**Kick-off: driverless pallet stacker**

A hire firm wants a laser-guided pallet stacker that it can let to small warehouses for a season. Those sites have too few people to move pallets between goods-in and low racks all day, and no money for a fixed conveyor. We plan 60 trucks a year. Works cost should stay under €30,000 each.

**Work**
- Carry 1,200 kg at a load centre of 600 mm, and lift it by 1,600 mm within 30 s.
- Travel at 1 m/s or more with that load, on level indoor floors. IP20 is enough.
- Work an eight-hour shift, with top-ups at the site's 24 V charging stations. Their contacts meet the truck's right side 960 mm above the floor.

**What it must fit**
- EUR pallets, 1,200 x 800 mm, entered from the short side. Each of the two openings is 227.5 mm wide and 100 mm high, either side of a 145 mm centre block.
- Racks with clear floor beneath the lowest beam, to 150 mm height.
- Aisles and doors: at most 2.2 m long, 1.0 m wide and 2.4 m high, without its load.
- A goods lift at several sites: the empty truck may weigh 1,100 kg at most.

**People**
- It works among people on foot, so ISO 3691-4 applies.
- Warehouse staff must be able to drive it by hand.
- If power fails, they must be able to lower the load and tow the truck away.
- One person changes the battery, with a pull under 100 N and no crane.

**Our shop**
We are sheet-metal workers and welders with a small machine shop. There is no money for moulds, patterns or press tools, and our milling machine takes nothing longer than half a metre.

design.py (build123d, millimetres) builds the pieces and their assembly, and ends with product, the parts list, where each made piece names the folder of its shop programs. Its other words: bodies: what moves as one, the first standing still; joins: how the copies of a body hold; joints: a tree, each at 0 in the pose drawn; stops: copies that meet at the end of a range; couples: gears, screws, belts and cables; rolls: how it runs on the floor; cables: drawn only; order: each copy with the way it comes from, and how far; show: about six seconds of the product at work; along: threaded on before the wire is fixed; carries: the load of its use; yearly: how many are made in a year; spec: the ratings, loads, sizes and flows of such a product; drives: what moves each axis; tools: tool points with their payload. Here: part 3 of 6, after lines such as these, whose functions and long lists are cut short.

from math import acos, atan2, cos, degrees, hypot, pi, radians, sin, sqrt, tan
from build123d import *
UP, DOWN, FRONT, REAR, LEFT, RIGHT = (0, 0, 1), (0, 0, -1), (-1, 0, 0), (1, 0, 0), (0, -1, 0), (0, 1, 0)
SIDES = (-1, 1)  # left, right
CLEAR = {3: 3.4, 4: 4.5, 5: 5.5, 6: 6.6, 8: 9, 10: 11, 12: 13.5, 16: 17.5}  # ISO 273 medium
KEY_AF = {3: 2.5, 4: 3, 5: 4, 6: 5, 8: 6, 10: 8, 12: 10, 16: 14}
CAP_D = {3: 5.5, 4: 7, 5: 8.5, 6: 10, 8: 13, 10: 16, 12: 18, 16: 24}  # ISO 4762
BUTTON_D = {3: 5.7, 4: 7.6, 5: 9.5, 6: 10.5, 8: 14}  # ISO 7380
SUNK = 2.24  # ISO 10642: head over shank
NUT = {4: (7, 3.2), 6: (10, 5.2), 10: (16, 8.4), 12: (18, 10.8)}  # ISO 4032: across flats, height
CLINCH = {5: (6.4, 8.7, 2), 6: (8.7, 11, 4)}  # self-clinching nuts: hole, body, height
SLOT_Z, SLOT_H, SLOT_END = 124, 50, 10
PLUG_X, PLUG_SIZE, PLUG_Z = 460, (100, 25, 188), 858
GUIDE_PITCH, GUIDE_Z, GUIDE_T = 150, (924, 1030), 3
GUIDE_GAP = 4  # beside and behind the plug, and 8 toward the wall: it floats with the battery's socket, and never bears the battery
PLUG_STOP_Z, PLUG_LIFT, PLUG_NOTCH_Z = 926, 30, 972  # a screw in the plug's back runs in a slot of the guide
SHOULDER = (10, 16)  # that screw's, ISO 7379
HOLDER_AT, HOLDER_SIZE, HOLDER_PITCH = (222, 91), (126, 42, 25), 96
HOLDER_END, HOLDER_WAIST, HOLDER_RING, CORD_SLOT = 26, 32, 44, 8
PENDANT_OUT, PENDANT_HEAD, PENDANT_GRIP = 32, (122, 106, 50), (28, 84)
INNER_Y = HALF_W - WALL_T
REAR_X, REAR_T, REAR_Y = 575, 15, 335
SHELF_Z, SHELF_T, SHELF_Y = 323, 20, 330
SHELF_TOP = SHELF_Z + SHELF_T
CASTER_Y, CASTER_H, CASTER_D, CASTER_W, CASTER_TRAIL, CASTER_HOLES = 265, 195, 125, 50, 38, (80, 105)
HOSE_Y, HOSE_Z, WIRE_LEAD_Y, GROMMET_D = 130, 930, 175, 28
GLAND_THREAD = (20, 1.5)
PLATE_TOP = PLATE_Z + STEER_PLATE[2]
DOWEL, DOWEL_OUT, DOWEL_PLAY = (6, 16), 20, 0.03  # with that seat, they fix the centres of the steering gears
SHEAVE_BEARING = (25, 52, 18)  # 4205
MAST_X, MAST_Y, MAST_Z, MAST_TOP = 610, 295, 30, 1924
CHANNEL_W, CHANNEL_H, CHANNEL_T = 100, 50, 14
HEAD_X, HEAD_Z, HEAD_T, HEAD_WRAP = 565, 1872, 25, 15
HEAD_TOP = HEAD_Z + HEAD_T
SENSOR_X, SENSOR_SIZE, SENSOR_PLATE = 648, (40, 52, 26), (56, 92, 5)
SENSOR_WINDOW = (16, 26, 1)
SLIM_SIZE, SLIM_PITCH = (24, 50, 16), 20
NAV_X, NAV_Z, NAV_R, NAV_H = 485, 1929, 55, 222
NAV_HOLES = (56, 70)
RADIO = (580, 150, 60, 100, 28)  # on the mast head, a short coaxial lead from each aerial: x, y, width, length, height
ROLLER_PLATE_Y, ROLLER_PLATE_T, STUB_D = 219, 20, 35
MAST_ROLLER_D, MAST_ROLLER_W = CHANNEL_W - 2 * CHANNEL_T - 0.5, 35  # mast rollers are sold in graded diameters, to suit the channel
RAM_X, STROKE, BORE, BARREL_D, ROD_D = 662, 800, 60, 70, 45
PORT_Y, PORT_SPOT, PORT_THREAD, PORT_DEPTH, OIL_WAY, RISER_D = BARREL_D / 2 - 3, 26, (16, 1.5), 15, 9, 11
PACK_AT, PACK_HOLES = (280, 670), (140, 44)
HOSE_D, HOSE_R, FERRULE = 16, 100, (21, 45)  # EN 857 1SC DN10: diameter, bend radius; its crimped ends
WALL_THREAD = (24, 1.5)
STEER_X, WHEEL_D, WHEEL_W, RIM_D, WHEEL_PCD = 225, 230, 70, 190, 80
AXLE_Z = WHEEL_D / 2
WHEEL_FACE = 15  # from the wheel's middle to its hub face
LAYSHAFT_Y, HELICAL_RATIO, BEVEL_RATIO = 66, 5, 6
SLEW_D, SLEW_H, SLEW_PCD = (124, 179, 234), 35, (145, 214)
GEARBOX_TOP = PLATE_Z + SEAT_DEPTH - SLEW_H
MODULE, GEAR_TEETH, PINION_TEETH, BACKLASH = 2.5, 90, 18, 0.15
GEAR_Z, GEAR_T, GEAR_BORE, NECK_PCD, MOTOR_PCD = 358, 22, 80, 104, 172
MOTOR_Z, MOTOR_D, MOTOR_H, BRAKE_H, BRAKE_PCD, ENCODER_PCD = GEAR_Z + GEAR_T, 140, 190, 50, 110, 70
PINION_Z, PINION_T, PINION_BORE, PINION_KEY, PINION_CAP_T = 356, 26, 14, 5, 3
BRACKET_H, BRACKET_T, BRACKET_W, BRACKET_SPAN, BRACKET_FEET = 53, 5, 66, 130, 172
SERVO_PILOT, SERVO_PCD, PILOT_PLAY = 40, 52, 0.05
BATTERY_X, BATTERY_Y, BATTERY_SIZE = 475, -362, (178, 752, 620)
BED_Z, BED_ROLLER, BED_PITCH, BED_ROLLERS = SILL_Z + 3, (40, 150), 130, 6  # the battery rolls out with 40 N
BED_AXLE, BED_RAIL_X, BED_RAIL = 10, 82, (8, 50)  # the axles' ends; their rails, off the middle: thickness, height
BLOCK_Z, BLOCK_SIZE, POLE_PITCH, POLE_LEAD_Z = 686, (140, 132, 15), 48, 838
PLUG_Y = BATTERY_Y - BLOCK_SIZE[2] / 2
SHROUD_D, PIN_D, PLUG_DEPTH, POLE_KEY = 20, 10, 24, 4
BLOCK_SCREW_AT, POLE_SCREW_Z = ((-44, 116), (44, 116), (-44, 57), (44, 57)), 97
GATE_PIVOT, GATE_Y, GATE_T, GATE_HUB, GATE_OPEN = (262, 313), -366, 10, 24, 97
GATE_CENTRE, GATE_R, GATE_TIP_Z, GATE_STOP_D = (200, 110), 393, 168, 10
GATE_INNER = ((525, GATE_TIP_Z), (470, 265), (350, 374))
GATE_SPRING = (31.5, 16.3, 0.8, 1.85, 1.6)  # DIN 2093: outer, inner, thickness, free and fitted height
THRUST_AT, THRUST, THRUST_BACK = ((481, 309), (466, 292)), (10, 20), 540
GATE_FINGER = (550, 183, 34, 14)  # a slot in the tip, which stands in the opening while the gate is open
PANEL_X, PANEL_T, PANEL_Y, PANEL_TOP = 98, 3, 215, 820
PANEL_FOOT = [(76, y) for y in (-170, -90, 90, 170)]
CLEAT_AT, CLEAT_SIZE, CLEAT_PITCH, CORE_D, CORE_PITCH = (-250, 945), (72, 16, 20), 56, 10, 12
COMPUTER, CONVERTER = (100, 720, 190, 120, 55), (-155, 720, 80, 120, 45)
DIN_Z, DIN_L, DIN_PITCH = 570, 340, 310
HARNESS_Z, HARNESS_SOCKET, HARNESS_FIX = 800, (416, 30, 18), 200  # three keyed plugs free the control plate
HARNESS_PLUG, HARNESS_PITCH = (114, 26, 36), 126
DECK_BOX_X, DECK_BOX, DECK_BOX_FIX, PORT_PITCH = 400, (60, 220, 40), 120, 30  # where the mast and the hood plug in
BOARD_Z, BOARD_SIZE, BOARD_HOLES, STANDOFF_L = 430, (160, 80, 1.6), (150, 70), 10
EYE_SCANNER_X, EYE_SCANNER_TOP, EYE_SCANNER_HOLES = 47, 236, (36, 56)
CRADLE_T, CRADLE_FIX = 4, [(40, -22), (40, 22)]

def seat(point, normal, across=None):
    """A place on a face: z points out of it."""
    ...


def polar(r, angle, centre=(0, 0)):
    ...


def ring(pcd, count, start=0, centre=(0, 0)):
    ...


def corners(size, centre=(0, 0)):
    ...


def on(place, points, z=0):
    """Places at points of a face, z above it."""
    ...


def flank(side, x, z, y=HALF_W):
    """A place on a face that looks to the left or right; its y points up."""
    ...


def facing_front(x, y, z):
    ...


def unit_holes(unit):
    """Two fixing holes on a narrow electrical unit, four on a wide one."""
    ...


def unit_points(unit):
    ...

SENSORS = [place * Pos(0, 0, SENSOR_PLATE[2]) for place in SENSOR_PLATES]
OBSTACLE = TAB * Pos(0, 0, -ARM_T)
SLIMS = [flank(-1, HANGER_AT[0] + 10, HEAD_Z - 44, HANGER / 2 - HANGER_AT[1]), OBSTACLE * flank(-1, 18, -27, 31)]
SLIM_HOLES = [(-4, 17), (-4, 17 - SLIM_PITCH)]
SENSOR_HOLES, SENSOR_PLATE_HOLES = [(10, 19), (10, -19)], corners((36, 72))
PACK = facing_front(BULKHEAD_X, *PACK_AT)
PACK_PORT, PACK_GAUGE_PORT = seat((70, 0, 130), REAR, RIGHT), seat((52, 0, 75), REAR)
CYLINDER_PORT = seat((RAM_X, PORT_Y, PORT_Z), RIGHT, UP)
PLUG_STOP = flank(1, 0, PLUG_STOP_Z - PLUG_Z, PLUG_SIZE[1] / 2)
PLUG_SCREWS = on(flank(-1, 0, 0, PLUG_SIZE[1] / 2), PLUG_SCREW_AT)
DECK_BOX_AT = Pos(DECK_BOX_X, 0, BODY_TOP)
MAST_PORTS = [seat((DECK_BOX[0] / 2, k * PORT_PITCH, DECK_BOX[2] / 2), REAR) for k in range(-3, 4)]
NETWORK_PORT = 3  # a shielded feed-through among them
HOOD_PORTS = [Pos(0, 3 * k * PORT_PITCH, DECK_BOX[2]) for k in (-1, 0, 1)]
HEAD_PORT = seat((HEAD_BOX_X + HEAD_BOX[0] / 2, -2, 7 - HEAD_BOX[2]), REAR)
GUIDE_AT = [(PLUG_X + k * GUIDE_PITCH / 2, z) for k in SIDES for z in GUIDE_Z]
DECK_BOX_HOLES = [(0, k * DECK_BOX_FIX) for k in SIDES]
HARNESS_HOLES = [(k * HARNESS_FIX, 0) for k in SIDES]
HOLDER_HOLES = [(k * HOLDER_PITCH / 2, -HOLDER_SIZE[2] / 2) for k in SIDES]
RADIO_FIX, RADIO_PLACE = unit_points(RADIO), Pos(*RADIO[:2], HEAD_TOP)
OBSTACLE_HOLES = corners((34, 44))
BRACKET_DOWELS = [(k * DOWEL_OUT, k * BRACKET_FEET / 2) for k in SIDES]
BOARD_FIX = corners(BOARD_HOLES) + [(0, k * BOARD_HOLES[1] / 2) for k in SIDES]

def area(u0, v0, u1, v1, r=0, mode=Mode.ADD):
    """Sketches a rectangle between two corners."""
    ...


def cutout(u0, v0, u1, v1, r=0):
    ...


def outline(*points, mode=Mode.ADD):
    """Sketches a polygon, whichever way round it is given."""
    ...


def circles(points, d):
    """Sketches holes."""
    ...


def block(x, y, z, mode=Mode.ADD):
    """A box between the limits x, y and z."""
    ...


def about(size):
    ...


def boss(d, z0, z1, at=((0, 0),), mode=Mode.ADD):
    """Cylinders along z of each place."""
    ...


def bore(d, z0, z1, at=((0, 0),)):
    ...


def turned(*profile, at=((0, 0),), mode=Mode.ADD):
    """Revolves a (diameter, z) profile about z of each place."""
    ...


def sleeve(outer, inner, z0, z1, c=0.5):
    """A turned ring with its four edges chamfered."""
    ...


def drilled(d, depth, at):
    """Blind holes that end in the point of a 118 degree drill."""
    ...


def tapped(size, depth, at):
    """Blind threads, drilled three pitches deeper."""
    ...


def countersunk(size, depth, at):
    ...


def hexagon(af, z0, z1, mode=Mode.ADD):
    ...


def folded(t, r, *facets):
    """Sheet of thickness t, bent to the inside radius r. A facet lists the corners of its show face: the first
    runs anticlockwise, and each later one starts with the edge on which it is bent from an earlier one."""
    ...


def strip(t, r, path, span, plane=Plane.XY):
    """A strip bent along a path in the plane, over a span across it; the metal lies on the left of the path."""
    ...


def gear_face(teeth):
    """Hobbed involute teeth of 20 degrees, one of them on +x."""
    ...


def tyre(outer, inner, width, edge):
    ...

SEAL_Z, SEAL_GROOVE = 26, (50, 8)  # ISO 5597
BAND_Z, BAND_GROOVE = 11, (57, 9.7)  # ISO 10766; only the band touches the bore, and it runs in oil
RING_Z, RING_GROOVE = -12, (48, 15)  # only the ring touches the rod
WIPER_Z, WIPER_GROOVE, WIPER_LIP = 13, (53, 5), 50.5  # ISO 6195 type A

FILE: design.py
# ---------------------------------------------------------------- drive and steering

def make_wheel_centre():
    """Its dish takes the gearbox's nose; five bolts on an 80 circle, on a pilot of 50."""
    w, web, dish = WHEEL_W / 2, WHEEL_FACE + 12, RIM_D - 24
    with BuildPart() as part:
        turned((dish + 2, -w), (RIM_D - 2, -w), (RIM_D, 1 - w), (RIM_D, w - 1), (RIM_D - 2, w), (dish + 2, w), (dish, w - 1), (dish, web), (50, web),
               (50, WHEEL_FACE + 1), (52, WHEEL_FACE), (dish, WHEEL_FACE), (dish, 1 - w))
        bore(CLEAR[12], WHEEL_FACE, web, ring(WHEEL_PCD, 5))
    return part.part


def make_drive_tyre():
    return tyre(WHEEL_D, RIM_D, WHEEL_W, 4)


def make_ring_gear():
    """Screwed to the gearbox's neck; its bore also centres the motor."""
    with BuildPart() as part:
        extrude(gear_face(GEAR_TEETH), amount=GEAR_T, dir=UP)
        turned((0, 0), (GEAR_BORE + 2, 0), (GEAR_BORE, 1), (GEAR_BORE, GEAR_T - 1), (GEAR_BORE + 2, GEAR_T), (0, GEAR_T), mode=Mode.SUBTRACT)
        countersunk(8, GEAR_T, on(Pos(0, 0, GEAR_T), ring(NECK_PCD, 6)))
        bore(8, 0, GEAR_T, ring(MOTOR_PCD, 4, 45))
    return part.part


KEYWAY = PINION_BORE / 2 + 2.3  # DIN 6885


def make_pinion():
    with BuildPart() as part:
        extrude(gear_face(PINION_TEETH), amount=PINION_T, dir=UP)
        turned((0, 0), (PINION_BORE + 1, 0), (PINION_BORE, 0.5), (PINION_BORE, PINION_T - 0.5), (PINION_BORE + 1, PINION_T), (0, PINION_T), mode=Mode.SUBTRACT)
        block((0, KEYWAY), about(PINION_KEY), (0, PINION_T), Mode.SUBTRACT)
    return part.part


def make_pinion_cap():
    with BuildPart() as part:
        with BuildSketch():
            Circle(11)
            circles([(0, 0)], CLEAR[5])
        extrude(amount=PINION_CAP_T)
    return part.part


def make_gear_bracket():
    """A bridge over a pinion, for the steering servo or the encoder; its top is at z = 0. Pilot and dowel holes are cut in one set-up."""
    half = [(BRACKET_SPAN / 2, 0), (BRACKET_SPAN / 2, BRACKET_T - BRACKET_H), (BRACKET_FEET / 2 + 16, BRACKET_T - BRACKET_H)]
    with BuildPart() as part:
        strip(BRACKET_T, 1.5 * BRACKET_T, half[::-1] + [(-y, z) for y, z in half], about(BRACKET_W), Plane.YZ)
        bore(SERVO_PILOT + PILOT_PLAY, 0, -BRACKET_T)
        bore(DOWEL[0] + DOWEL_PLAY, 0, -BRACKET_H, BRACKET_DOWELS)
        bore(CLEAR[5], 0, -BRACKET_T, ring(SERVO_PCD, 4, 45))
        bore(CLEAR[8], 0, -BRACKET_H, [(0, k * BRACKET_FEET / 2) for k in SIDES])
    return part.part


# ---------------------------------------------------------------- battery bay

def make_battery_gate():
    """With its thrust screws eased, it swings up behind the side wall, past its dead centre, to let the battery out."""
    hub = [polar(GATE_HUB, angle, GATE_PIVOT) for angle in (135, 225, 315)]
    tip = polar(GATE_R, degrees(atan2(GATE_TIP_Z - GATE_CENTRE[1], sqrt(GATE_R ** 2 - (GATE_TIP_Z - GATE_CENTRE[1]) ** 2))), GATE_CENTRE)
    elbow = polar(186, 45, hub[0])
    with BuildPart() as part:
        with BuildSketch() as plate:
            with BuildLine():
                ThreePointArc(*hub)
                Line(hub[2], GATE_INNER[2])
                ThreePointArc(*GATE_INNER[::-1])
                Line(GATE_INNER[0], tip)
                ThreePointArc(tip, polar(GATE_R, 35, GATE_CENTRE), elbow)
                Line(elbow, hub[0])
            make_face()
            fillet(plate.vertices().sort_by(Axis.Y)[-1], 20)
            SlotArc(Edge.make_three_point_arc(*[polar(GATE_R - 24, angle, GATE_CENTRE) for angle in (36, 45, 55)]), 20, mode=Mode.SUBTRACT)
            with Locations(GATE_FINGER[:2]):
                SlotOverall(*GATE_FINGER[2:], mode=Mode.SUBTRACT)
            circles([GATE_PIVOT], 16.2)
            circles(THRUST_AT, THRUST[0])
        extrude(amount=GATE_T)
    return part.part


GATE_GAP = INNER_Y + GATE_Y - GATE_T


def make_gate_pivot():
    top = GATE_GAP + GATE_T + GATE_SPRING[4]
    with BuildPart() as part:
        turned((8, 0), (15, 0), (16, 0.5), (16, top), (25, top), (25, top + 3.5), (24, top + 4), (8, top + 4))
    return part.part


def make_gate_spacer():
    with BuildPart() as part:
        sleeve(28, 16.2, 0, GATE_GAP)
    return part.part


def make_gate_stop():
    with BuildPart() as part:
        boss(GATE_STOP_D, 0, GATE_GAP + GATE_T)
    return part.part


POLE_AT = [k * POLE_PITCH / 2 for k in SIDES]
POLE_SHANK, POLE_Z = (8, 44), BLOCK_Z + BLOCK_SIZE[1]


def make_contact_block():
    """Carries the socket on the battery; no live part touches it."""
    w, h, t = BLOCK_SIZE
    with BuildPart() as part:
        with BuildSketch():
            area(-w / 2, 0, w / 2, h, 2)
        extrude(amount=t)
        countersunk(6, t, on(Pos(0, 0, t), BLOCK_SCREW_AT))
        drilled(POLE_SHANK[0] + 0.1, POLE_SHANK[1] + 2, [seat((u, h, t / 2), RIGHT) for u in POLE_AT])
        bore(CLEAR[4], t / 2, t, [(u, POLE_SCREW_Z) for u in POLE_AT])
    return part.part


def make_plug_guide():
    """Guides the battery plug behind the side wall."""
    w, deep = PLUG_SIZE[0] / 2 + GUIDE_GAP, INNER_Y + PLUG_Y + PLUG_SIZE[1] / 2 + GUIDE_GAP
    half = [(w, deep), (w, 0), (GUIDE_PITCH / 2 + 12, 0)]
    with BuildPart() as part:
        strip(GUIDE_T, GUIDE_T, [(-x, y) for x, y in half[::-1]] + half, (GUIDE_Z[0] - 12, GUIDE_Z[1] + 12))
        with BuildSketch(Plane.XZ.offset(-deep)):
            area(-34, PLUG_NOTCH_Z, 34, GUIDE_Z[1] + 30, 8)
            with Locations((0, PLUG_STOP_Z + PLUG_LIFT / 2)):
                SlotOverall(PLUG_LIFT + SHOULDER[0], SHOULDER[0] + 2 * GUIDE_GAP, rotation=90)
        extrude(amount=-GUIDE_T, mode=Mode.SUBTRACT)
        bore(CLEAR[6], 0, -GUIDE_T, [flank(-1, x - PLUG_X, z, 0) for x, z in GUIDE_AT])
    return part.part


# ---------------------------------------------------------------- mounts for the electrics

DIN_FIX = [(k * DIN_PITCH / 2, DIN_Z) for k in SIDES]
PANEL_NUT_AT = [p for unit in (COMPUTER, CONVERTER) for p in unit_points(unit)] + DIN_FIX + [(y, HARNESS_Z) for y, _ in HARNESS_HOLES]


def make_control_plate():
    """Stands on the drive shelf behind the door; its front face is at x = 0."""
    y, z0, foot = PANEL_Y, SHELF_TOP + PANEL_T, PANEL_FOOT[0][0] - PANEL_X - 14
    with BuildPart() as part:
        folded(PANEL_T, PANEL_T, [(0, y, z0), (0, -y, z0), (0, -y, PANEL_TOP), (0, y, PANEL_TOP)],
               [(0, y - 12, z0), (0, 12 - y, z0), (foot, 12 - y, z0), (foot, y - 12, z0)],
               *[[(0, s * y, z0 + 14), (0, s * y, PANEL_TOP), (22, s * y, PANEL_TOP), (22, s * y, z0 + 14)] for s in SIDES])
        bore(CLEAR[6], SHELF_TOP, z0, [(x - PANEL_X, y) for x, y in PANEL_FOOT])
        with BuildSketch(Plane.YZ):
            with Locations(*PANEL_NUT_AT):
                Circle(CLINCH[5][0] / 2)
            with Locations(*[(u, BOARD_Z + v) for u, v in BOARD_FIX]):
                Circle(4.2 / 2)
        extrude(amount=PANEL_T, mode=Mode.SUBTRACT)
    return part.part


def make_output_board():
    with BuildPart() as part:
        with BuildSketch():
            RectangleRounded(*BOARD_SIZE[:2], 2)
            circles(BOARD_FIX, 3.2)
        extrude(amount=BOARD_SIZE[2])
    return part.part


def make_scanner_cradle():
    """Hangs the safety scanner, head down, under the drive shelf."""
    front, back = EYE_SCANNER_X - 30, EYE_SCANNER_X + 40
    with BuildPart() as part:
        strip(CRADLE_T, CRADLE_T, [(front, EYE_SCANNER_TOP), (back, EYE_SCANNER_TOP), (back, SHELF_Z), (front + 8, SHELF_Z)], about(80), Plane.XZ)
        bore(CLEAR[5], EYE_SCANNER_TOP, EYE_SCANNER_TOP + CRADLE_T, corners(EYE_SCANNER_HOLES, (EYE_SCANNER_X - 2, 0)))
        bore(CLINCH[6][0], SHELF_Z - CRADLE_T, SHELF_Z, CRADLE_FIX)
    return part.part


def make_pendant_holder():
    """Its back is at z = 0, its top face at y = 0. The ring holds the pendant's grip all round; only the cord passes its slot."""
    w, out, t = HOLDER_SIZE
    with BuildPart() as part:
        with BuildSketch(Plane.XZ):
            area(-w / 2, 0, w / 2, HOLDER_WAIST, 4)
            for s in SIDES:
                area(s * (w / 2 - HOLDER_END), 0, s * w / 2, out, 4)
            with Locations((0, PENDANT_OUT)):
                Circle(HOLDER_RING / 2)
            circles([(0, PENDANT_OUT)], PENDANT_GRIP[0] + 0.6)
            cutout(-CORD_SLOT / 2, PENDANT_OUT, CORD_SLOT / 2, PENDANT_OUT + HOLDER_RING)
        extrude(amount=t)
        tapped(6, 18, [seat((u, v, 0), DOWN) for u, v in HOLDER_HOLES])
    return part.part


# ---------------------------------------------------------------- standard parts

def shank(d, length):
    return [(d, 0), (d, 0.1 * d - length), (0.8 * d, -length), (0, -length)]


def make_cap_screw(d, length):
    with BuildPart() as part:
        turned((0, d), (0.9 * CAP_D[d], d), (CAP_D[d], 0.9 * d), (CAP_D[d], 0), *shank(d, length))
        hexagon(KEY_AF[d], 0.45 * d, d, Mode.SUBTRACT)
    return part.part


def make_button_screw(d, length):
    head, height = BUTTON_D[d] / 2, 0.55 * d
    with BuildPart() as part:
        with BuildSketch(Plane.XZ):
            with BuildLine():
                Polyline((0.42 * head, height), (0, height), *[(a / 2, z) for a, z in shank(d, length)[::-1]], (head, 0), (head, 0.15 * height))
                ThreePointArc((head, 0.15 * height), (0.76 * head, 0.68 * height), (0.42 * head, height))
            make_face()
        revolve(axis=Axis.Z)
        hexagon(0.6 * d, 0.4 * height, height, Mode.SUBTRACT)
    return part.part


def make_sunk_screw(d, length):
    with BuildPart() as part:
        turned((0, 0), (SUNK * d, 0), (d, d * (1 - SUNK) / 2), *shank(d, length)[1:])
        hexagon(0.63 * d, -0.44 * d, 0, Mode.SUBTRACT)
    return part.part


def make_set_screw(d, length):
    with BuildPart() as part:
        turned((0, 0), *shank(d, length))
        hexagon(d / 2, -0.58 * d, 0, Mode.SUBTRACT)
    return part.part


def make_shoulder_screw():
    d, length = SHOULDER
    with BuildPart() as part:
        turned((0, length + 7), (15, length + 7), (16, length + 6.5), (16, length), (d, length), (d, 0), *shank(8, 13))
        hexagon(5, length + 3, length + 7, Mode.SUBTRACT)
    return part.part


def make_nut(d, height=None):
    af, height = NUT[d][0], height or NUT[d][1]
    with BuildPart() as part:
        hexagon(af, 0, height)
        turned((d, 0), (af, 0), (1.2 * af, 0.08 * af), (1.2 * af, height - 0.08 * af), (af, height), (d, height), mode=Mode.INTERSECT)
    return part.part


def make_clinch_nut(d):
    hole, body, height = CLINCH[d]
    with BuildPart() as part:
        turned((d, -0.9), (hole, -0.9), (hole, 0), (body, 0), (body, height), (d, height))
    return part.part


def make_p_clip(d, wall=2.5):
    """Holds a lead of diameter d along y."""
    with BuildPart() as part:
        with BuildSketch(Plane.XZ):
            with Locations((0, d / 2 + wall)):
                Circle(d / 2 + wall)
            area(0, 0, d / 2 + 13, 2)
            circles([(0, d / 2 + wall)], d)
        extrude(amount=6, both=True)
        bore(CLEAR[5], 0, 2, [(d / 2 + 8, 0)])
    return part.part


def make_foam_pad(t, w, h):
    with BuildPart() as part:
        block((0, t), about(w), about(h))
    return part.part


def make_dowel(d, length):
    with BuildPart() as part:
        turned((0, 0), (0.8 * d, 0), (d, 0.1 * d), (d, length - 0.1 * d), (0.8 * d, length), (0, length))
    return part.part


def make_spring_pin(d, length):
    with BuildPart() as part:
        sleeve(d, d - 4, 0, length, 0.5)
        block((0, d), about(1), (0, length), Mode.SUBTRACT)
    return part.part


def make_ring(outer, inner, height):
    """A washer, a standoff or one ring of a bearing."""
    with BuildPart() as part:
        boss(outer, 0, height)
        bore(inner, 0, height)
    return part.part


def make_inner_ring(bearing):
    with BuildPart() as part:
        sleeve(bearing[0] + 8.6, bearing[0], 0, bearing[2], 0.6)
    return part.part


def make_outer_ring(bearing):
    with BuildPart() as part:
        sleeve(bearing[1], bearing[0] + 8.7, 0, bearing[2], 0.6)
    return part.part


def make_circlip():
    with BuildPart() as part:
        with BuildSketch():
            Circle(SHEAVE_BEARING[1] / 2 + 1.5)
            circles([(1, 0)], SHEAVE_BEARING[1] - 5)
            cutout(0, -5, 30, 5)
        extrude(amount=2)
    return part.part


def make_piston_seal():
    with BuildPart() as part:
        root, top = SEAL_GROOVE[0], SEAL_GROOVE[1] / 2
        turned((root, top), (BORE - 0.4, top), (BORE - 0.4, -1), (BORE + 0.6, -3.3), (BORE - 2.5, -3.3), (root + 5, 0), (root + 2.5, -3.3), (root - 0.6, -3.3), (root, -1))
    return part.part


def make_guide_band():
    with BuildPart() as part:
        sleeve(BORE - 0.04, BAND_GROOVE[0], *about(BAND_GROOVE[1] - 0.1), 0.3)
        block((0, BORE), about(2), about(BORE), Mode.SUBTRACT)
    return part.part


def make_guide_ring():
    with BuildPart() as part:
        sleeve(RING_GROOVE[0], ROD_D + 0.04, *about(RING_GROOVE[1] - 0.2), 0.3)
        block(about(3), (0, BORE), about(BORE), Mode.SUBTRACT)
    return part.part


def make_wiper():
    d, w = WIPER_GROOVE
    with BuildPart() as part:
        turned((ROD_D + 1, 0), (d + 0.3, 0), (d + 0.3, w), (WIPER_LIP - 1, w), (ROD_D + 1, w + 4.5), (ROD_D, w + 4.5), (ROD_D, w + 2))
    return part.part


def make_breather():
    with BuildPart() as part:
        boss(5, -5, 0)
        hexagon(8, 0, 3)
        turned((0, 3), (7, 3), (5, 9), (0, 9))
    return part.part


def make_disc_spring():
    outer, inner, t, free, _ = GATE_SPRING
    with BuildPart() as part:
        turned((outer, 0), (outer, t), (inner, free), (inner, free - t))
    return part.part


def make_grommet(t):
    """Seals round the hose in a plate t thick."""
    d = GROMMET_D
    with BuildPart() as part:
        turned((HOSE_D, -2), (d + 4, -2), (d + 4, 0), (d, 0), (d, t), (d + 4, t), (d + 4, t + 2), (HOSE_D, t + 2))
    return part.part


def make_cable_gland():
    with BuildPart() as part:
        boss(GLAND_THREAD[0], -8, 0)
        hexagon(24, 0, 4)
        turned((0, 4), (24, 4), (24, 19), (18, 25), (0, 25))
        bore(12, -8, 25)
    return part.part


def make_core_cleat():
    """Grips the traction motor's three cores."""
    w, h, depth = CLEAT_SIZE
    with BuildPart() as part:
        block(about(w), about(h), (0, depth))
        bore(CORE_D, *about(h), [seat((k * CORE_PITCH, 0, depth / 2), RIGHT) for k in (-1, 0, 1)])
        bore(CLEAR[5], 0, depth, [(u, 0) for u in about(CLEAT_PITCH)])
    return part.part


def make_edging(slot, t):
    """Lines a slot in a plate t thick."""
    w, h, r = slot
    with BuildPart() as part:
        for lip, z, height in ((3, -2, 2), (0, 0, t), (3, t, 2)):
            with BuildSketch(Plane.XY.offset(z)):
                RectangleRounded(w + 2 * lip, h + 2 * lip, r + lip)
                RectangleRounded(w - 4, h - 4, r - 2, mode=Mode.SUBTRACT)
            extrude(amount=height)
    return part.part


def make_key():
    with BuildPart() as part:
        block((PINION_BORE / 2 - 3, PINION_BORE / 2 + 2), about(PINION_KEY), (4, 22))
    return part.part


ELBOW_TAIL = 42


def make_elbow_connector():
    """Its tail grips the carriage's lead inside the chain hanger."""
    with BuildPart() as part:
        turned((0, -ELBOW_TAIL), (12, -ELBOW_TAIL), (14, -HEAD_T), (14, -12), (16, -12), (16, 12), (12, 15), (0, 15))
        hexagon(19, 0, 3)
        boss(10, 0, 13, [seat((0, 0, 8.5), FRONT)])
    return part.part

def make_panel_nut():
    with BuildPart() as part:
        hexagon(27, 0, 6)
        bore(22, 0, 6)
    return part.part


# ---------------------------------------------------------------- bought drive units

GEAR_ROOM = (248, 272)  # the helical stage, over the wheel
NECK_HOLES = on(Pos(0, 0, GEAR_Z), ring(NECK_PCD, 6))
SLEW_HOLES = on(Pos(0, 0, GEARBOX_TOP), ring(SLEW_PCD[0], 8, 22.5))
BESIDE_WHEEL = flank(1, 0, AXLE_Z, 0)
LAYSHAFT = ((0, LAYSHAFT_Y),)
INPUT_TOP = GEAR_Z - 8


def make_gearbox_case():
    with BuildPart() as part:
        turned((0, 1), (70, 1), (84, 40), (144, 40), (144, 100), (120, 110), (0, 110), at=[BESIDE_WHEEL])
        with BuildSketch(Plane.XY.offset(AXLE_Z)):
            area(-45, 41, 45, 100, 15)
        extrude(amount=GEAR_ROOM[0] - AXLE_Z)
        boss(172, GEAR_ROOM[0] - 10, GEARBOX_TOP)
        boss(124, GEAR_ROOM[0] - 10, GEARBOX_TOP, LAYSHAFT)
        turned((0, GEARBOX_TOP), (SLEW_D[0], GEARBOX_TOP), (SLEW_D[0], GEARBOX_TOP + 12), (122, GEARBOX_TOP + 13), (122, GEAR_Z), (GEAR_BORE - 0.05, GEAR_Z),
               (GEAR_BORE - 0.05, GEAR_Z + 7), (GEAR_BORE - 2, GEAR_Z + 8), (0, GEAR_Z + 8))
        bore(40.1, 0, 106, [BESIDE_WHEEL])
        bore(130, 50, 96, [BESIDE_WHEEL])
        bore(26, AXLE_Z + 45, GEAR_ROOM[0] - 45, LAYSHAFT)
        bore(20.1, AXLE_Z + 45, GEAR_ROOM[1] + 10, LAYSHAFT)
        bore(114, *GEAR_ROOM, LAYSHAFT)
        bore(30.1, GEAR_ROOM[0], GEAR_Z + 8)
        bore(10, 0, -17, SLEW_HOLES)
        bore(8, 0, -20, NECK_HOLES)
    return part.part


def make_gearbox_output():
    """Hub, wheel shaft and crown wheel, about the wheel's middle; z points away from the case."""
    with BuildPart() as part:
        turned((0, WHEEL_FACE + 10), (48, WHEEL_FACE + 10), (49.95, WHEEL_FACE + 9), (49.95, WHEEL_FACE), (110, WHEEL_FACE), (110, -0.5), (40, -0.5), (40, -LAYSHAFT_Y - 10),
               (92, -LAYSHAFT_Y - 10), (124, -LAYSHAFT_Y - 13), (124, -95.9), (40, -95.9), (40, -105), (0, -105))
        bore(12, -0.5, WHEEL_FACE, ring(WHEEL_PCD, 5))
    return part.part


def make_gearbox_layshaft():
    z0, z1 = GEAR_ROOM
    with BuildPart() as part:
        turned((0, AXLE_Z + 47), (19, AXLE_Z + 47), (24, AXLE_Z + 62), (20, AXLE_Z + 64), (20, z0 + 0.1), (109, z0 + 0.1), (109, z1 - 0.1), (20, z1 - 0.1), (20, z1 + 9), (0, z1 + 9))
    return part.part


def make_gearbox_input():
    z0, z1 = GEAR_ROOM
    with BuildPart() as part:
        turned((0, z0 + 0.1), (22, z0 + 0.1), (22, z1 + 2), (30, z1 + 2), (30, INPUT_TOP), (20, INPUT_TOP), (20, INPUT_TOP - 25), (0, INPUT_TOP - 25))
    return part.part


def make_slewing_inner():
    with BuildPart() as part:
        turned((SLEW_D[0], 0), (SLEW_D[1] - 1, 0), (SLEW_D[1] - 1, 12), (SLEW_D[1] + 10, 17.5), (SLEW_D[1] - 1, 23), (SLEW_D[1] - 1, SLEW_H - 5), (SLEW_D[0], SLEW_H - 5))
        bore(CLEAR[10], 0, SLEW_H, ring(SLEW_PCD[0], 8, 22.5))
    return part.part


def make_slewing_outer():
    with BuildPart() as part:
        turned((SLEW_D[2], 5), (SLEW_D[1] - 0.9, 5), (SLEW_D[1] - 0.9, 11.95), (SLEW_D[1] + 10.2, 17.5), (SLEW_D[1] - 0.9, 23.05), (SLEW_D[1] - 0.9, SLEW_H), (SLEW_D[2], SLEW_H))
        bore(10, 0, SLEW_H, ring(SLEW_PCD[1], 8, 22.5))
    return part.part


BRAKE_HOLES = on(Pos(0, 0, MOTOR_H), ring(BRAKE_PCD, 3))
ENCODER_HOLES = on(Pos(0, 0, BRAKE_H), ring(ENCODER_PCD, 2, 90))
LEVER_Z, LEVER_R, LEVER_TOP = 30, 65, 100  # the brake's hand release
LEVER_PINS = [flank(s, 0, LEVER_Z, 63) for s in SIDES]
MOTOR_GLANDS, MOTOR_GLAND_Z = [(-80, 18 * k) for k in (-1, 0, 1)], MOTOR_H + 12


def make_motor_stator():
    with BuildPart() as part:
        turned((0, -5), (GEAR_BORE - 2, -5), (GEAR_BORE - 0.05, -4), (GEAR_BORE - 0.05, 0), (190, 0), (190, 12), (MOTOR_D - 8, 12), (MOTOR_D - 8, MOTOR_H), (0, MOTOR_H))
        boss(MOTOR_D, MOTOR_H - 22, MOTOR_H)
        for z in range(30, MOTOR_H - 30, 16):
            boss(MOTOR_D, z, z + 8)
        block((-92, -60), about(56), (MOTOR_H - 60, MOTOR_H - 8))  # terminal box
        boss(17, MOTOR_H - 8, MOTOR_GLAND_Z, MOTOR_GLANDS)
        bore(20.05, -5, MOTOR_H)
        bore(81, 30, MOTOR_H - 30)
        bore(CLEAR[8], 0, 12, ring(MOTOR_PCD, 4, 45))
        bore(6, 0, -16, BRAKE_HOLES)
    return part.part


def make_motor_rotor():
    with BuildPart() as part:
        boss(20, INPUT_TOP - 24 - MOTOR_Z, MOTOR_H + 30)
        boss(80, 30.1, MOTOR_H - 30.1)
        boss(12, MOTOR_H, MOTOR_H + BRAKE_H + 25)
    return part.part


def make_brake_magnet():
    with BuildPart() as part:
        turned((22, 0), (126, 0), (126, 5), (120, 5), (120, 18), (126, 18), (126, BRAKE_H), (22, BRAKE_H), (22, 17.3), (96, 17.3), (96, 6.7), (22, 6.7))
        bore(CLEAR[6], 0, BRAKE_H, ring(BRAKE_PCD, 3))
        bore(4, 0, -12, ENCODER_HOLES)
        bore(6, 0, -6, LEVER_PINS)
    return part.part


def make_brake_disc():
    with BuildPart() as part:
        sleeve(94, 20, 7, 17)
    return part.part


def make_brake_lever():
    """Lifts the brake off, so that a dead truck can be towed; it is reached with the hood off, latches, and its swing is left out."""
    stem = [(LEVER_R + 7, 0)]
    with BuildPart() as part:
        sleeve(2 * LEVER_R + 8, 2 * LEVER_R, LEVER_Z - 8, LEVER_Z + 8)
        block((-2 * LEVER_R, -10), about(4 * LEVER_R), (0, BRAKE_H), Mode.SUBTRACT)
        boss(6, -6, 4, LEVER_PINS)
        boss(10, LEVER_Z - 8, LEVER_TOP - 30, stem)
        turned((0, LEVER_TOP - 30), (14, LEVER_TOP - 30), (18, LEVER_TOP - 4), (12, LEVER_TOP), (0, LEVER_TOP), at=stem)
    return part.part


def make_motor_encoder():
    with BuildPart() as part:
        with BuildSketch():
            SlotCenterToCenter(ENCODER_PCD, 14, rotation=90)
            circles(ring(ENCODER_PCD, 2, 90), CLEAR[4])
        extrude(amount=2)
        boss(56, 0, 42)
        bore(12.1, 0, 28)
    return part.part


SERVO_HOLES = [seat((*p, 0), DOWN) for p in ring(SERVO_PCD, 4, 45)]


def servo_flange(height):
    """The 60 mm flange that steering servo and encoder share."""
    boss(60, 0, height)
    boss(SERVO_PILOT, -3, 0)
    bore(20.05, -3, 12)
    bore(26, 4, 8.1)
    bore(5, 0, -12, SERVO_HOLES)


def make_steering_servo():
    """The hexagon on its rear shaft end steers a dead truck by hand; it is reached with the hood off, and its turn is left out."""
    with BuildPart() as part:
        servo_flange(80)
        with BuildSketch(Plane.XY.offset(80)):
            RectangleRounded(60, 60, 7)
        extrude(amount=120)
        hexagon(10, 200, 214)
    return part.part


def make_steering_encoder():
    with BuildPart() as part:
        servo_flange(22)
        boss(56, 22, 70)
    return part.part


def make_servo_shaft():
    """Drawn from the pinion's underside."""
    flange = PLATE_TOP + BRACKET_H - PINION_Z
    with BuildPart() as part:
        boss(PINION_BORE - 0.01, 1, PINION_T)
        boss(20, PINION_T, flange + 11)
        boss(25, flange + 4.05, flange + 8.05)
        block((PINION_BORE / 2 - 3, PINION_BORE), about(PINION_KEY), (4, 22), Mode.SUBTRACT)
        bore(5, 1, 15)
    return part.part


CASTER_CROWN = CASTER_D + 18


def make_caster_plate():
    with BuildPart() as part:
        with BuildSketch(Plane.XY.offset(CASTER_H)):
            RectangleRounded(CASTER_HOLES[0] + 28, CASTER_HOLES[1] + 28, 12)
            circles(corners(CASTER_HOLES), CLEAR[10])
        extrude(amount=-5)
        boss(20, CASTER_CROWN - 7, CASTER_H - 5)
        boss(30, CASTER_CROWN - 10, CASTER_CROWN - 6.1)
    return part.part


def make_caster_fork():
    """Its spring lies in the drum over the fork, and its 6 mm of travel is left out."""
    axle, top = (CASTER_TRAIL, CASTER_D / 2), CASTER_CROWN
    with BuildPart() as part:
        with BuildSketch(Plane.XZ):
            outline((-38, top), (42, top), (axle[0] + 16, axle[1] + 4), (axle[0] - 13, axle[1] - 9))
            with Locations(axle):
                Circle(17)
        extrude(amount=CASTER_W / 2 + 6, both=True)
        block((-50, 70), about(CASTER_W + 0.4), (0, top - 6), Mode.SUBTRACT)
        boss(84, top - 6, CASTER_H - 5.05)
        bore(20.1, top - 6, CASTER_H)
        boss(15, *about(CASTER_W + 18), [flank(1, *axle, 0)])
    return part.part


def make_caster_wheel():
    return tyre(CASTER_D, 15.1, CASTER_W, 4)


STUB_COLLAR = 5  # a mast roller's face stays 2 mm from the web
STUB_TOP = STUB_COLLAR + MAST_ROLLER_W - 5
ROLLER_WASHER = (47, 17, 2)  # holds the roller on its stub, whatever the shims: outer, inner, thickness
ROLLER_SHIM = (*ROLLER_WASHER[:2], 1.5)  # 0 to 3 under each side roller, so the pair takes up 3 mm either way of the welded mast's and carriage's widths
SIDE_PLAY = 0.5  # of each side roller, shimmed where the mast is narrowest
SHIM_SEAT = STUB_TOP + ROLLER_WASHER[2]
COVER_SEAT = SHIM_SEAT + ROLLER_SHIM[2]


def make_mast_roller_stub():
    """A combined bearing is taken apart while its stub is welded in."""
    with BuildPart() as part:
        turned((0, -10), (STUB_D, -10), (STUB_D, 0), (48, 0), (48, STUB_COLLAR - 0.1), (STUB_D, STUB_COLLAR - 0.1), (STUB_D, STUB_TOP), (0, STUB_TOP))
        bore(16, STUB_TOP - 18, STUB_TOP)
    return part.part


def make_mast_roller_cover():
    """Clamps washer and shims on the stub, and carries the side roller, which the shims set to the mast's web."""
    d, crown = ROLLER_WASHER[0], MAST_Y - CHANNEL_T - ROLLER_PLATE_Y - ROLLER_PLATE_T - SIDE_PLAY
    with BuildPart() as part:
        turned((0, STUB_TOP - 16), (16, STUB_TOP - 16), (16, COVER_SEAT), (d, COVER_SEAT), (d, COVER_SEAT + 2), (22, COVER_SEAT + 2), (18, crown), (0, crown))
    return part.part


def make_mast_roller():
    with BuildPart() as part:
        sleeve(MAST_ROLLER_D, STUB_D + 0.05, STUB_COLLAR, STUB_COLLAR + MAST_ROLLER_W, 1)
        bore(48, STUB_TOP - 0.1, STUB_COLLAR + MAST_ROLLER_W)
    return part.part


ANCHOR_NECK, ANCHOR_TOP = 22, 58  # each anchor can take up 16 mm of chain


def make_chain_anchor():
    with BuildPart() as part:
        turned((0, ANCHOR_NECK), (12, ANCHOR_NECK), (12, -45), (10, -46), (0, -46))
        block(about(18), about(28), (ANCHOR_NECK, ANCHOR_TOP))
        for y in (-7, 0, 7):
            block(about(18), (y - 2.2, y + 2.2), (ANCHOR_TOP - 18, ANCHOR_TOP), Mode.SUBTRACT)
        boss(5, *about(32), [flank(1, 0, ANCHOR_TOP - 8, 0)])
    return part.part


VALVE_L, ELBOW_OUT, FERRULE_END = 36, 18, FERRULE[1] + 10
HOSE_ELBOWS = [PACK * PACK_PORT, CYLINDER_PORT * Pos(0, 0, VALVE_L)]


def make_port_valve():
    with BuildPart() as part:
        boss(PORT_THREAD[0], -12, 0)
        hexagon(22, 0, VALVE_L)
        bore(PORT_THREAD[0], VALVE_L - 13, VALVE_L)
        bore(OIL_WAY, -12, VALVE_L)
    return part.part


def elbow(stud, length, out):
    """A swivel elbow on its stud, with the hose's crimped end along x."""
    with BuildPart(mode=Mode.PRIVATE) as part:
        boss(stud, -length, 0)
        hexagon(stud + 6, 0, 6)
        boss(FERRULE[0] + 1, 6, out + 12)
        boss(FERRULE[0], 0, FERRULE_END, [seat((0, 0, out), REAR)])
    return part.part


def make_hose_elbow():
    with BuildPart() as part:
        add(elbow(PORT_THREAD[0], 12, ELBOW_OUT))
        bore(OIL_WAY + 1, -12, ELBOW_OUT + 6)
        bore(OIL_WAY, 0, FERRULE_END, [seat((0, 0, ELBOW_OUT), REAR)])
    return part.part


HOSE_X = MAST_X + HOSE_D / 2 + 2.5


def make_wall_elbow():
    """Joins the pack's hose to the mast's, through the rear wall."""
    out = HOSE_X - REAR_X - REAR_T
    with BuildPart() as part:
        add(elbow(WALL_THREAD[0], REAR_T, out))
        boss(FERRULE[0], -REAR_T - FERRULE[1], -REAR_T)
        bore(OIL_WAY + 1, -REAR_T - FERRULE[1], out + 6)
        bore(OIL_WAY, 0, FERRULE_END, [seat((0, 0, out), REAR)])
    return part.part


GAUGE_L = 56


def make_pressure_sensor():
    with BuildPart() as part:
        boss(14, -12, 0)
        hexagon(22, 0, 10)
        turned((0, 10), (20, 10), (20, GAUGE_L - 14), (12, GAUGE_L - 12), (12, GAUGE_L), (0, GAUGE_L))
    return part.part


PACK_OUT = 90  # from the bulkhead to the pack's axis
PACK_COILS, COIL_TOP, KNOB_AT = [(k * 33, -8) for k in SIDES], PACK_OUT + 95, (0, 18)


def make_power_pack():
    """Tank, motor, and manifold with relief and check valves and two lowering valves in series; z points away from the bulkhead."""
    axis = [seat((0, 0, PACK_OUT), RIGHT)]
    with BuildPart() as part:
        block(about(PACK_HOLES[0] + 22), about(60), (0, 12))
        block(about(104), about(60), (12, PACK_OUT + 55))
        turned((0, -30), (120, -30), (160, -48), (160, -300), (140, -315), (0, -315), at=axis)
        turned((0, 30), (114, 30), (114, 205), (96, 220), (0, 220), at=axis)
        boss(38, PACK_OUT + 55, COIL_TOP, PACK_COILS)  # seat valve, proportional valve
        boss(PORT_SPOT, -18, 0, [PACK_PORT])
        boss(24, PACK_OUT, COIL_TOP, [(0, -64)])  # filler and breather
        bore(PORT_THREAD[0], 0, -13, [PACK_PORT])
        bore(14, 0, -13, [PACK_GAUGE_PORT])
        bore(CLEAR[8], 0, 12, corners(PACK_HOLES))
    return part.part


def make_lowering_knob():
    """Opens a throttled valve past both lowering valves, so that the forks come down without power; it is reached with the hood off, and its turn is left out."""
    with BuildPart() as part:
        turned((0, PACK_OUT + 55), (10, PACK_OUT + 55), (10, COIL_TOP - 14), (24, COIL_TOP - 12), (24, COIL_TOP - 1), (22, COIL_TOP), (0, COIL_TOP), at=[KNOB_AT])
    return part.part


def make_bed_axle():
    collar, end = BED_RAIL_X - BED_RAIL[0] / 2 - 0.3, BED_RAIL_X + BED_RAIL[0] / 2
    half = [(15, BED_ROLLER[1] / 2 + 0.1), (18, BED_ROLLER[1] / 2 + 0.1), (18, collar), (BED_AXLE, collar), (BED_AXLE, end), (0, end)]
    with BuildPart() as part:
        turned(*[(d, -z) for d, z in half[::-1]], *half)
    return part.part


def make_bed_roller():
    with BuildPart() as part:
        sleeve(BED_ROLLER[0], 15.1, *about(BED_ROLLER[1]), 1)
    return part.part


BATTERY_POSTS = [(PLUG_X - BATTERY_X + k * 45, 150) for k in SIDES]
BATTERY_HOLES = [flank(-1, PLUG_X - BATTERY_X + u, BLOCK_Z - BED_Z + v, 0) for u, v in BLOCK_SCREW_AT]
BATTERY_EAR = (6, 90, 55, 32)  # thickness, foot, height, eye


def make_battery():
    """Twelve cells in a steel case, with an eye at each corner to pull or hoist it by; its outer end is at y = 0."""
    w, length, h = BATTERY_SIZE
    t, foot, rise, eye = BATTERY_EAR
    cells = [(0, 48 + k * 60) for k in range(12)]
    with BuildPart() as part:
        with BuildSketch():
            area(-w / 2, 0, w / 2, length, 5)
        extrude(amount=h)
        block(about(w - 2 * t), (16, length - 16), (h - 14, h), Mode.SUBTRACT)
        with BuildSketch(Plane.YZ.offset(-w / 2), Plane.YZ.offset(w / 2 - t)):
            for y in (5 + foot / 2, length - 5 - foot / 2):
                outline((y - foot / 2, h), (y + foot / 2, h), (y + eye / 2, h + rise), (y - eye / 2, h + rise))
                circles([(y, h + rise / 2)], eye)
        extrude(amount=t)
        boss(30, h - 14, h, cells)
        boss(10, 30, cells[-1][1], [seat((0, 0, h + 2), RIGHT)])  # the filling line, with its coupling at the outer end
        for k, (_, y) in enumerate(cells[3:-1]):
            block((58 * (-1) ** k - 10, 58 * (-1) ** k + 10), (y - 10, y + 70), (h - 14, h - 2))
        boss(22, h - 14, h + 34, BATTERY_POSTS)
        bore(6, 0, -13, BATTERY_HOLES)
    return part.part


SHROUD_L, TAIL_L = PLUG_Z + PLUG_DEPTH - POLE_Z, 24
SOCKET_HOLES = [flank(-1, u, POLE_SCREW_Z - BLOCK_SIZE[1], POLE_SHANK[0] / 2) for u in POLE_AT]


def pole_key(play, z0, z1, mode=Mode.ADD):
    """The rib on the plus pole, by which the plug goes on one way round only."""
    block((POLE_AT[1] + SHROUD_D / 2 - 1, POLE_AT[1] + SHROUD_D / 2 + POLE_KEY + play), about(POLE_KEY + 2 * play), (z0, z1), mode)


def make_contact_socket():
    """The battery's half of the connector; its crimped contacts click in from behind, and two insulating pegs stand in the block."""
    poles = [(u, 0) for u in POLE_AT]
    with BuildPart() as part:
        turned((0, -POLE_SHANK[1]), (POLE_SHANK[0], -POLE_SHANK[1]), (POLE_SHANK[0], 0), (SHROUD_D, 0), (SHROUD_D, SHROUD_L - 5), (SHROUD_D - 6, SHROUD_L), (0, SHROUD_L), at=poles)
        block(POLE_AT, about(12), (0, SHROUD_L - PLUG_DEPTH - 2))
        pole_key(0, 0, SHROUD_L - 5)
        boss(16, 0, TAIL_L, [flank(1, u, POLE_LEAD_Z - POLE_Z, 0) for u in POLE_AT])
        bore(PIN_D, SHROUD_L - PLUG_DEPTH, SHROUD_L, poles)
        bore(4, 0, -POLE_SHANK[0], SOCKET_HOLES)
    return part.part


def make_battery_plug():
    w, t, h = PLUG_SIZE
    with BuildPart() as part:
        with BuildSketch():
            RectangleRounded(w, t, 2)
        extrude(amount=h)
        poles, well = [(u, 0) for u in POLE_AT], SHROUD_D + 0.6
        turned((0, 0), (well + 3, 0), (well, 2), (well, PLUG_DEPTH), (0, PLUG_DEPTH), at=poles, mode=Mode.SUBTRACT)
        pole_key(0.3, 0, PLUG_DEPTH, Mode.SUBTRACT)
        turned((0, 2), (PIN_D - 3, 2), (PIN_D - 0.05, 5), (PIN_D - 0.05, PLUG_DEPTH), (0, PLUG_DEPTH), at=poles)  # their contact springs are left out
        countersunk(4, 2.5, PLUG_SCREWS)
        bore(4, 0, -12, PLUG_SCREWS)
        bore(8, 0, -14, [PLUG_STOP])
    return part.part


def make_plug_handle():
    with BuildPart() as part:
        with BuildLine(Plane.XZ) as bow:
            FilletPolyline((-33, -4), (-54, 40), (54, 40), (33, -4), radius=12)
        with BuildSketch(Plane(origin=bow.line @ 0, z_dir=bow.line % 0)):
            Circle(6)
        sweep()
        split(bisect_by=Plane.XY)
    return part.part


# ---------------------------------------------------------------- bought electrics

def make_unit(unit, hole):
    """A cased unit on a flanged base."""
    _, _, w, h, depth = unit
    with BuildPart() as part:
        with BuildSketch():
            RectangleRounded(w, h, 4)
            circles(unit_holes(unit), CLEAR[hole])
        extrude(amount=4)
        with BuildSketch():
            RectangleRounded(w - 4, h - 30, 5)
        extrude(amount=depth)
        chamfer(part.faces().sort_by(Axis.Z)[-1].edges(), 2)
        if w >= 100:
            for x in range(-w // 2 + 16, w // 2 - 12, 12):
                block((x - 2, x + 2), about(h - 70), (depth - 5, depth), Mode.SUBTRACT)
    return part.part


def make_din_rail():
    """Top-hat rail 35 x 7.5, EN 60715."""
    with BuildPart() as part:
        with BuildSketch(Plane.YZ):
            half = [(13.5, 0), (13.5, 6.5), (17.5, 6.5), (17.5, 7.5), (12.5, 7.5), (12.5, 1)]
            outline(*half, *[(-y, z) for y, z in half[::-1]])
        extrude(amount=DIN_L / 2, both=True)
        bore(CLEAR[5], 0, 1, [(k * DIN_PITCH / 2, 0) for k in SIDES])
    return part.part


def make_rail_unit(w, h, depth):
    """Clips to the 35 mm rail."""
    with BuildPart() as part:
        block(about(w), about(h - 30), (4, depth))
        block(about(w), about(h), (4, depth - 20))
        block(about(w), about(35), (6.5, 7.5), Mode.SUBTRACT)
        block(about(w), about(33.6), (4, 6.5), Mode.SUBTRACT)
    return part.part


HARNESS_AT = [(k * HARNESS_PITCH, 0) for k in (-1, 0, 1)]


def harness_insert(at, z0, z1, mode):
    """A plug's insert; one corner is cut off as its key."""
    w, h = HARNESS_PLUG[0] / 2 - 6, HARNESS_PLUG[1] / 2 - 4
    for u, _ in at:
        add(Solid.extrude(Face(Wire.make_polygon([(u + x, y, z0) for x, y in ((-w, -h), (w, -h), (w, h - 6), (w - 6, h), (-w, h))])), (0, 0, z1 - z0)), mode=mode)


def make_harness_socket():
    w, h, depth = HARNESS_SOCKET
    with BuildPart() as part:
        block(about(w), about(h), (0, 4))
        block(about(2 * HARNESS_FIX - 20), about(h), (0, depth))
        harness_insert(HARNESS_AT, depth - 10, depth, Mode.SUBTRACT)
        bore(CLEAR[5], 0, 4, HARNESS_HOLES)
    return part.part


def make_harness_plug():
    w, h, depth = HARNESS_PLUG
    with BuildPart() as part:
        block(about(w), about(h), (0, depth))
        chamfer(part.faces().sort_by(Axis.Z)[-1].edges(), 2)
        harness_insert([(0, 0)], -9, 0, Mode.ADD)
    return part.part


def make_deck_box():
    length, w, h = DECK_BOX
    with BuildPart() as part:
        block(about(24), about(2 * DECK_BOX_FIX + 16), (0, 4))
        block(about(length), about(w), (0, h))
        boss(12, 0, 10, MAST_PORTS + HOOD_PORTS)
        bore(CLEAR[5], 0, 4, DECK_BOX_HOLES)
    return part.part


EYE_HOLES = corners(EYE_SCANNER_HOLES, (-2, 0))


def make_safety_scanner():
    """Head down, so that its window lies in the slot."""
    window = SLOT_Z + SLOT_H - EYE_SCANNER_TOP
    with BuildPart() as part:
        with BuildSketch():
            RectangleRounded(80, 80, 14)
        extrude(amount=window)
        turned((0, window), (76, window), (62, window - 40), (66, window - 40), (66, window - 47), (0, window - 47))
        bore(5, 0, -10, EYE_HOLES)
    return part.part


def nav_outline():
    Circle(NAV_R)
    area(-NAV_R / 2, -NAV_R, NAV_R, NAV_R, 26)


NAV_LEVELS = (34, 143)  # foot, housing


def make_nav_foot():
    with BuildPart() as part:
        with BuildSketch() as plan:
            nav_outline()
        extrude(amount=NAV_LEVELS[0])
        boss(16, 0, 6, [flank(-1, 14, 17, NAV_R)])
        bore(6, 0, 12, corners(NAV_HOLES))
    return part.part


def make_nav_housing():
    with BuildPart() as part:
        with BuildSketch(Plane.XY.offset(NAV_LEVELS[0])):
            nav_outline()
        extrude(amount=NAV_LEVELS[1] - NAV_LEVELS[0])
    return part.part


def make_nav_head():
    z = NAV_LEVELS[1]
    with BuildPart() as part:
        turned((0, z), (96, z), (96, z + 15), (2 * NAV_R - 2, z + 18), (2 * NAV_R - 2, z + 25), (100, z + 29), (64, z + 32), (56, NAV_H), (0, NAV_H))
        fillet(part.edges().sort_by(Axis.Z)[-1], 10)
        block((20, NAV_R - 2), about(64), (z, z + 25))
    return part.part


def make_aerial():
    with BuildPart() as part:
        boss(6, -10, 0)
        turned((0, 0), (13, 0), (13, 22), (10, 26), (10, 158), (7, 161), (0, 161))
    return part.part


def make_puck_aerial():
    with BuildPart() as part:
        boss(30, 0, 26)
        fillet(part.edges().sort_by(Axis.Z)[-1], 4)
        boss(6, -12, 0)
    return part.part


*COAX_PORTS, RADIO_PORT = [facing_front(2 - RADIO[2] / 2, y, RADIO[4] / 2) for y in (-24, -6, 20)]
SMA_THREAD, SMA_L, COAX_PLUG_L = (6.35, 0.706), 7, 18  # 1/4-36 UNS, IEC 61169-15


def make_radio():
    """Two RP-SMA sockets for the aerials, and an M12 one for Ethernet and supply."""
    with BuildPart() as part:
        add(make_unit(RADIO, 5))
        boss(SMA_THREAD[0], 0, SMA_L, COAX_PORTS)
        boss(12, 0, 10, [RADIO_PORT])
    return part.part


def make_coax_plug():
    with BuildPart() as part:
        hexagon(8, 2, 10)
        boss(4.5, 10, COAX_PLUG_L)
        bore(SMA_THREAD[0], 2, SMA_L)
    return part.part


OBSTACLE_SIDE = on(OBSTACLE.inverse() * SLIMS[1], SLIM_HOLES)


def make_obstacle_scanner():
    with BuildPart() as part:
        with BuildSketch():
            RectangleRounded(62, 62, 6)
        extrude(amount=-40)
        turned((0, -40), (50, -40), (50, -52), (60, -52), (56, -74), (50, -78), (0, -78))
        bore(5, 0, -7, OBSTACLE_HOLES)
        bore(4, 0, -10, OBSTACLE_SIDE)
    return part.part


def make_obstacle_window():
    with BuildPart() as part:
        sleeve(62, 50, -52, -40, 2)
    return part.part


def light_sensor(size, holes, plug_at, window):
    """A photoelectric sensor that lies on z = 0, with its M12 plug pointing to -y; window gives the limits of its optics' recess."""
    with BuildPart() as part:
        block(about(size[0]), about(size[1]), (0, size[2]))
        fillet(part.edges().filter_by(Axis.Y), 2.5)
        block(*window, Mode.SUBTRACT)
        boss(12, 0, 10, [plug_at])
        bore(CLEAR[4], 0, size[2], holes)
    return part.part


SENSOR_PLUG = seat((-7, -SENSOR_SIZE[1] / 2, SENSOR_SIZE[2] / 2), LEFT)
SLIM_PLUG = seat((0, -SLIM_SIZE[1] / 2, SLIM_SIZE[2] / 2), LEFT)
PLUG_L = 30
SOCKETS = ([place * SENSOR_PLUG for place in SENSORS] + [place * SLIM_PLUG for place in SLIMS] + [Pos(0, 0, HEAD_TOP) * HEAD_PORT]
           + [DECK_BOX_AT * port for port in MAST_PORTS + HOOD_PORTS if port is not MAST_PORTS[NETWORK_PORT]])
NETWORK_SOCKETS = [DECK_BOX_AT * MAST_PORTS[NETWORK_PORT], RADIO_PLACE * RADIO_PORT]
WINDOW_LIMITS = [SENSOR_HOLES[0][0] - 2 + u for u in about(SENSOR_WINDOW[0])], about(SENSOR_WINDOW[1]), (SENSOR_SIZE[2] - SENSOR_WINDOW[2], SENSOR_SIZE[2])


def make_mast_sensor():
    """Looks sideways, out of its outer face, at racks and loads beside the truck."""
    return light_sensor(SENSOR_SIZE, SENSOR_HOLES, SENSOR_PLUG, WINDOW_LIMITS)


def make_sensor_window():
    with BuildPart() as part:
        block(*WINDOW_LIMITS)
    return part.part


def make_slim_sensor():
    w, h, t = SLIM_SIZE
    return light_sensor(SLIM_SIZE, SLIM_HOLES, SLIM_PLUG, ((-w / 2, 0.8 - w / 2), about(h - 16), (5, t - 5)))


def make_sensor_plug():
    with BuildPart() as part:
        turned((12, 2), (14.5, 2), (14.5, 12), (11, 13), (11, 17), (15, 19), (15, PLUG_L - 3), (10, PLUG_L), (0, PLUG_L), (0, 10), (12, 10))
    return part.part


def make_barrel_sensor(length):
    """Threaded M12 over length, with its lead at the back."""
    with BuildPart() as part:
        boss(12, -length, 0)
        hexagon(17, 0, 4)
        boss(11, 4, 30)
    return part.part


STROKE_SENSOR_L = 60


def make_stroke_sensor():
    """Sees the crosshead over the last 90 mm of its stroke, where the pump is slowed, from 23 mm away."""
    with BuildPart() as part:
        boss(12, -STROKE_SENSOR_L, 0)
    return part.part
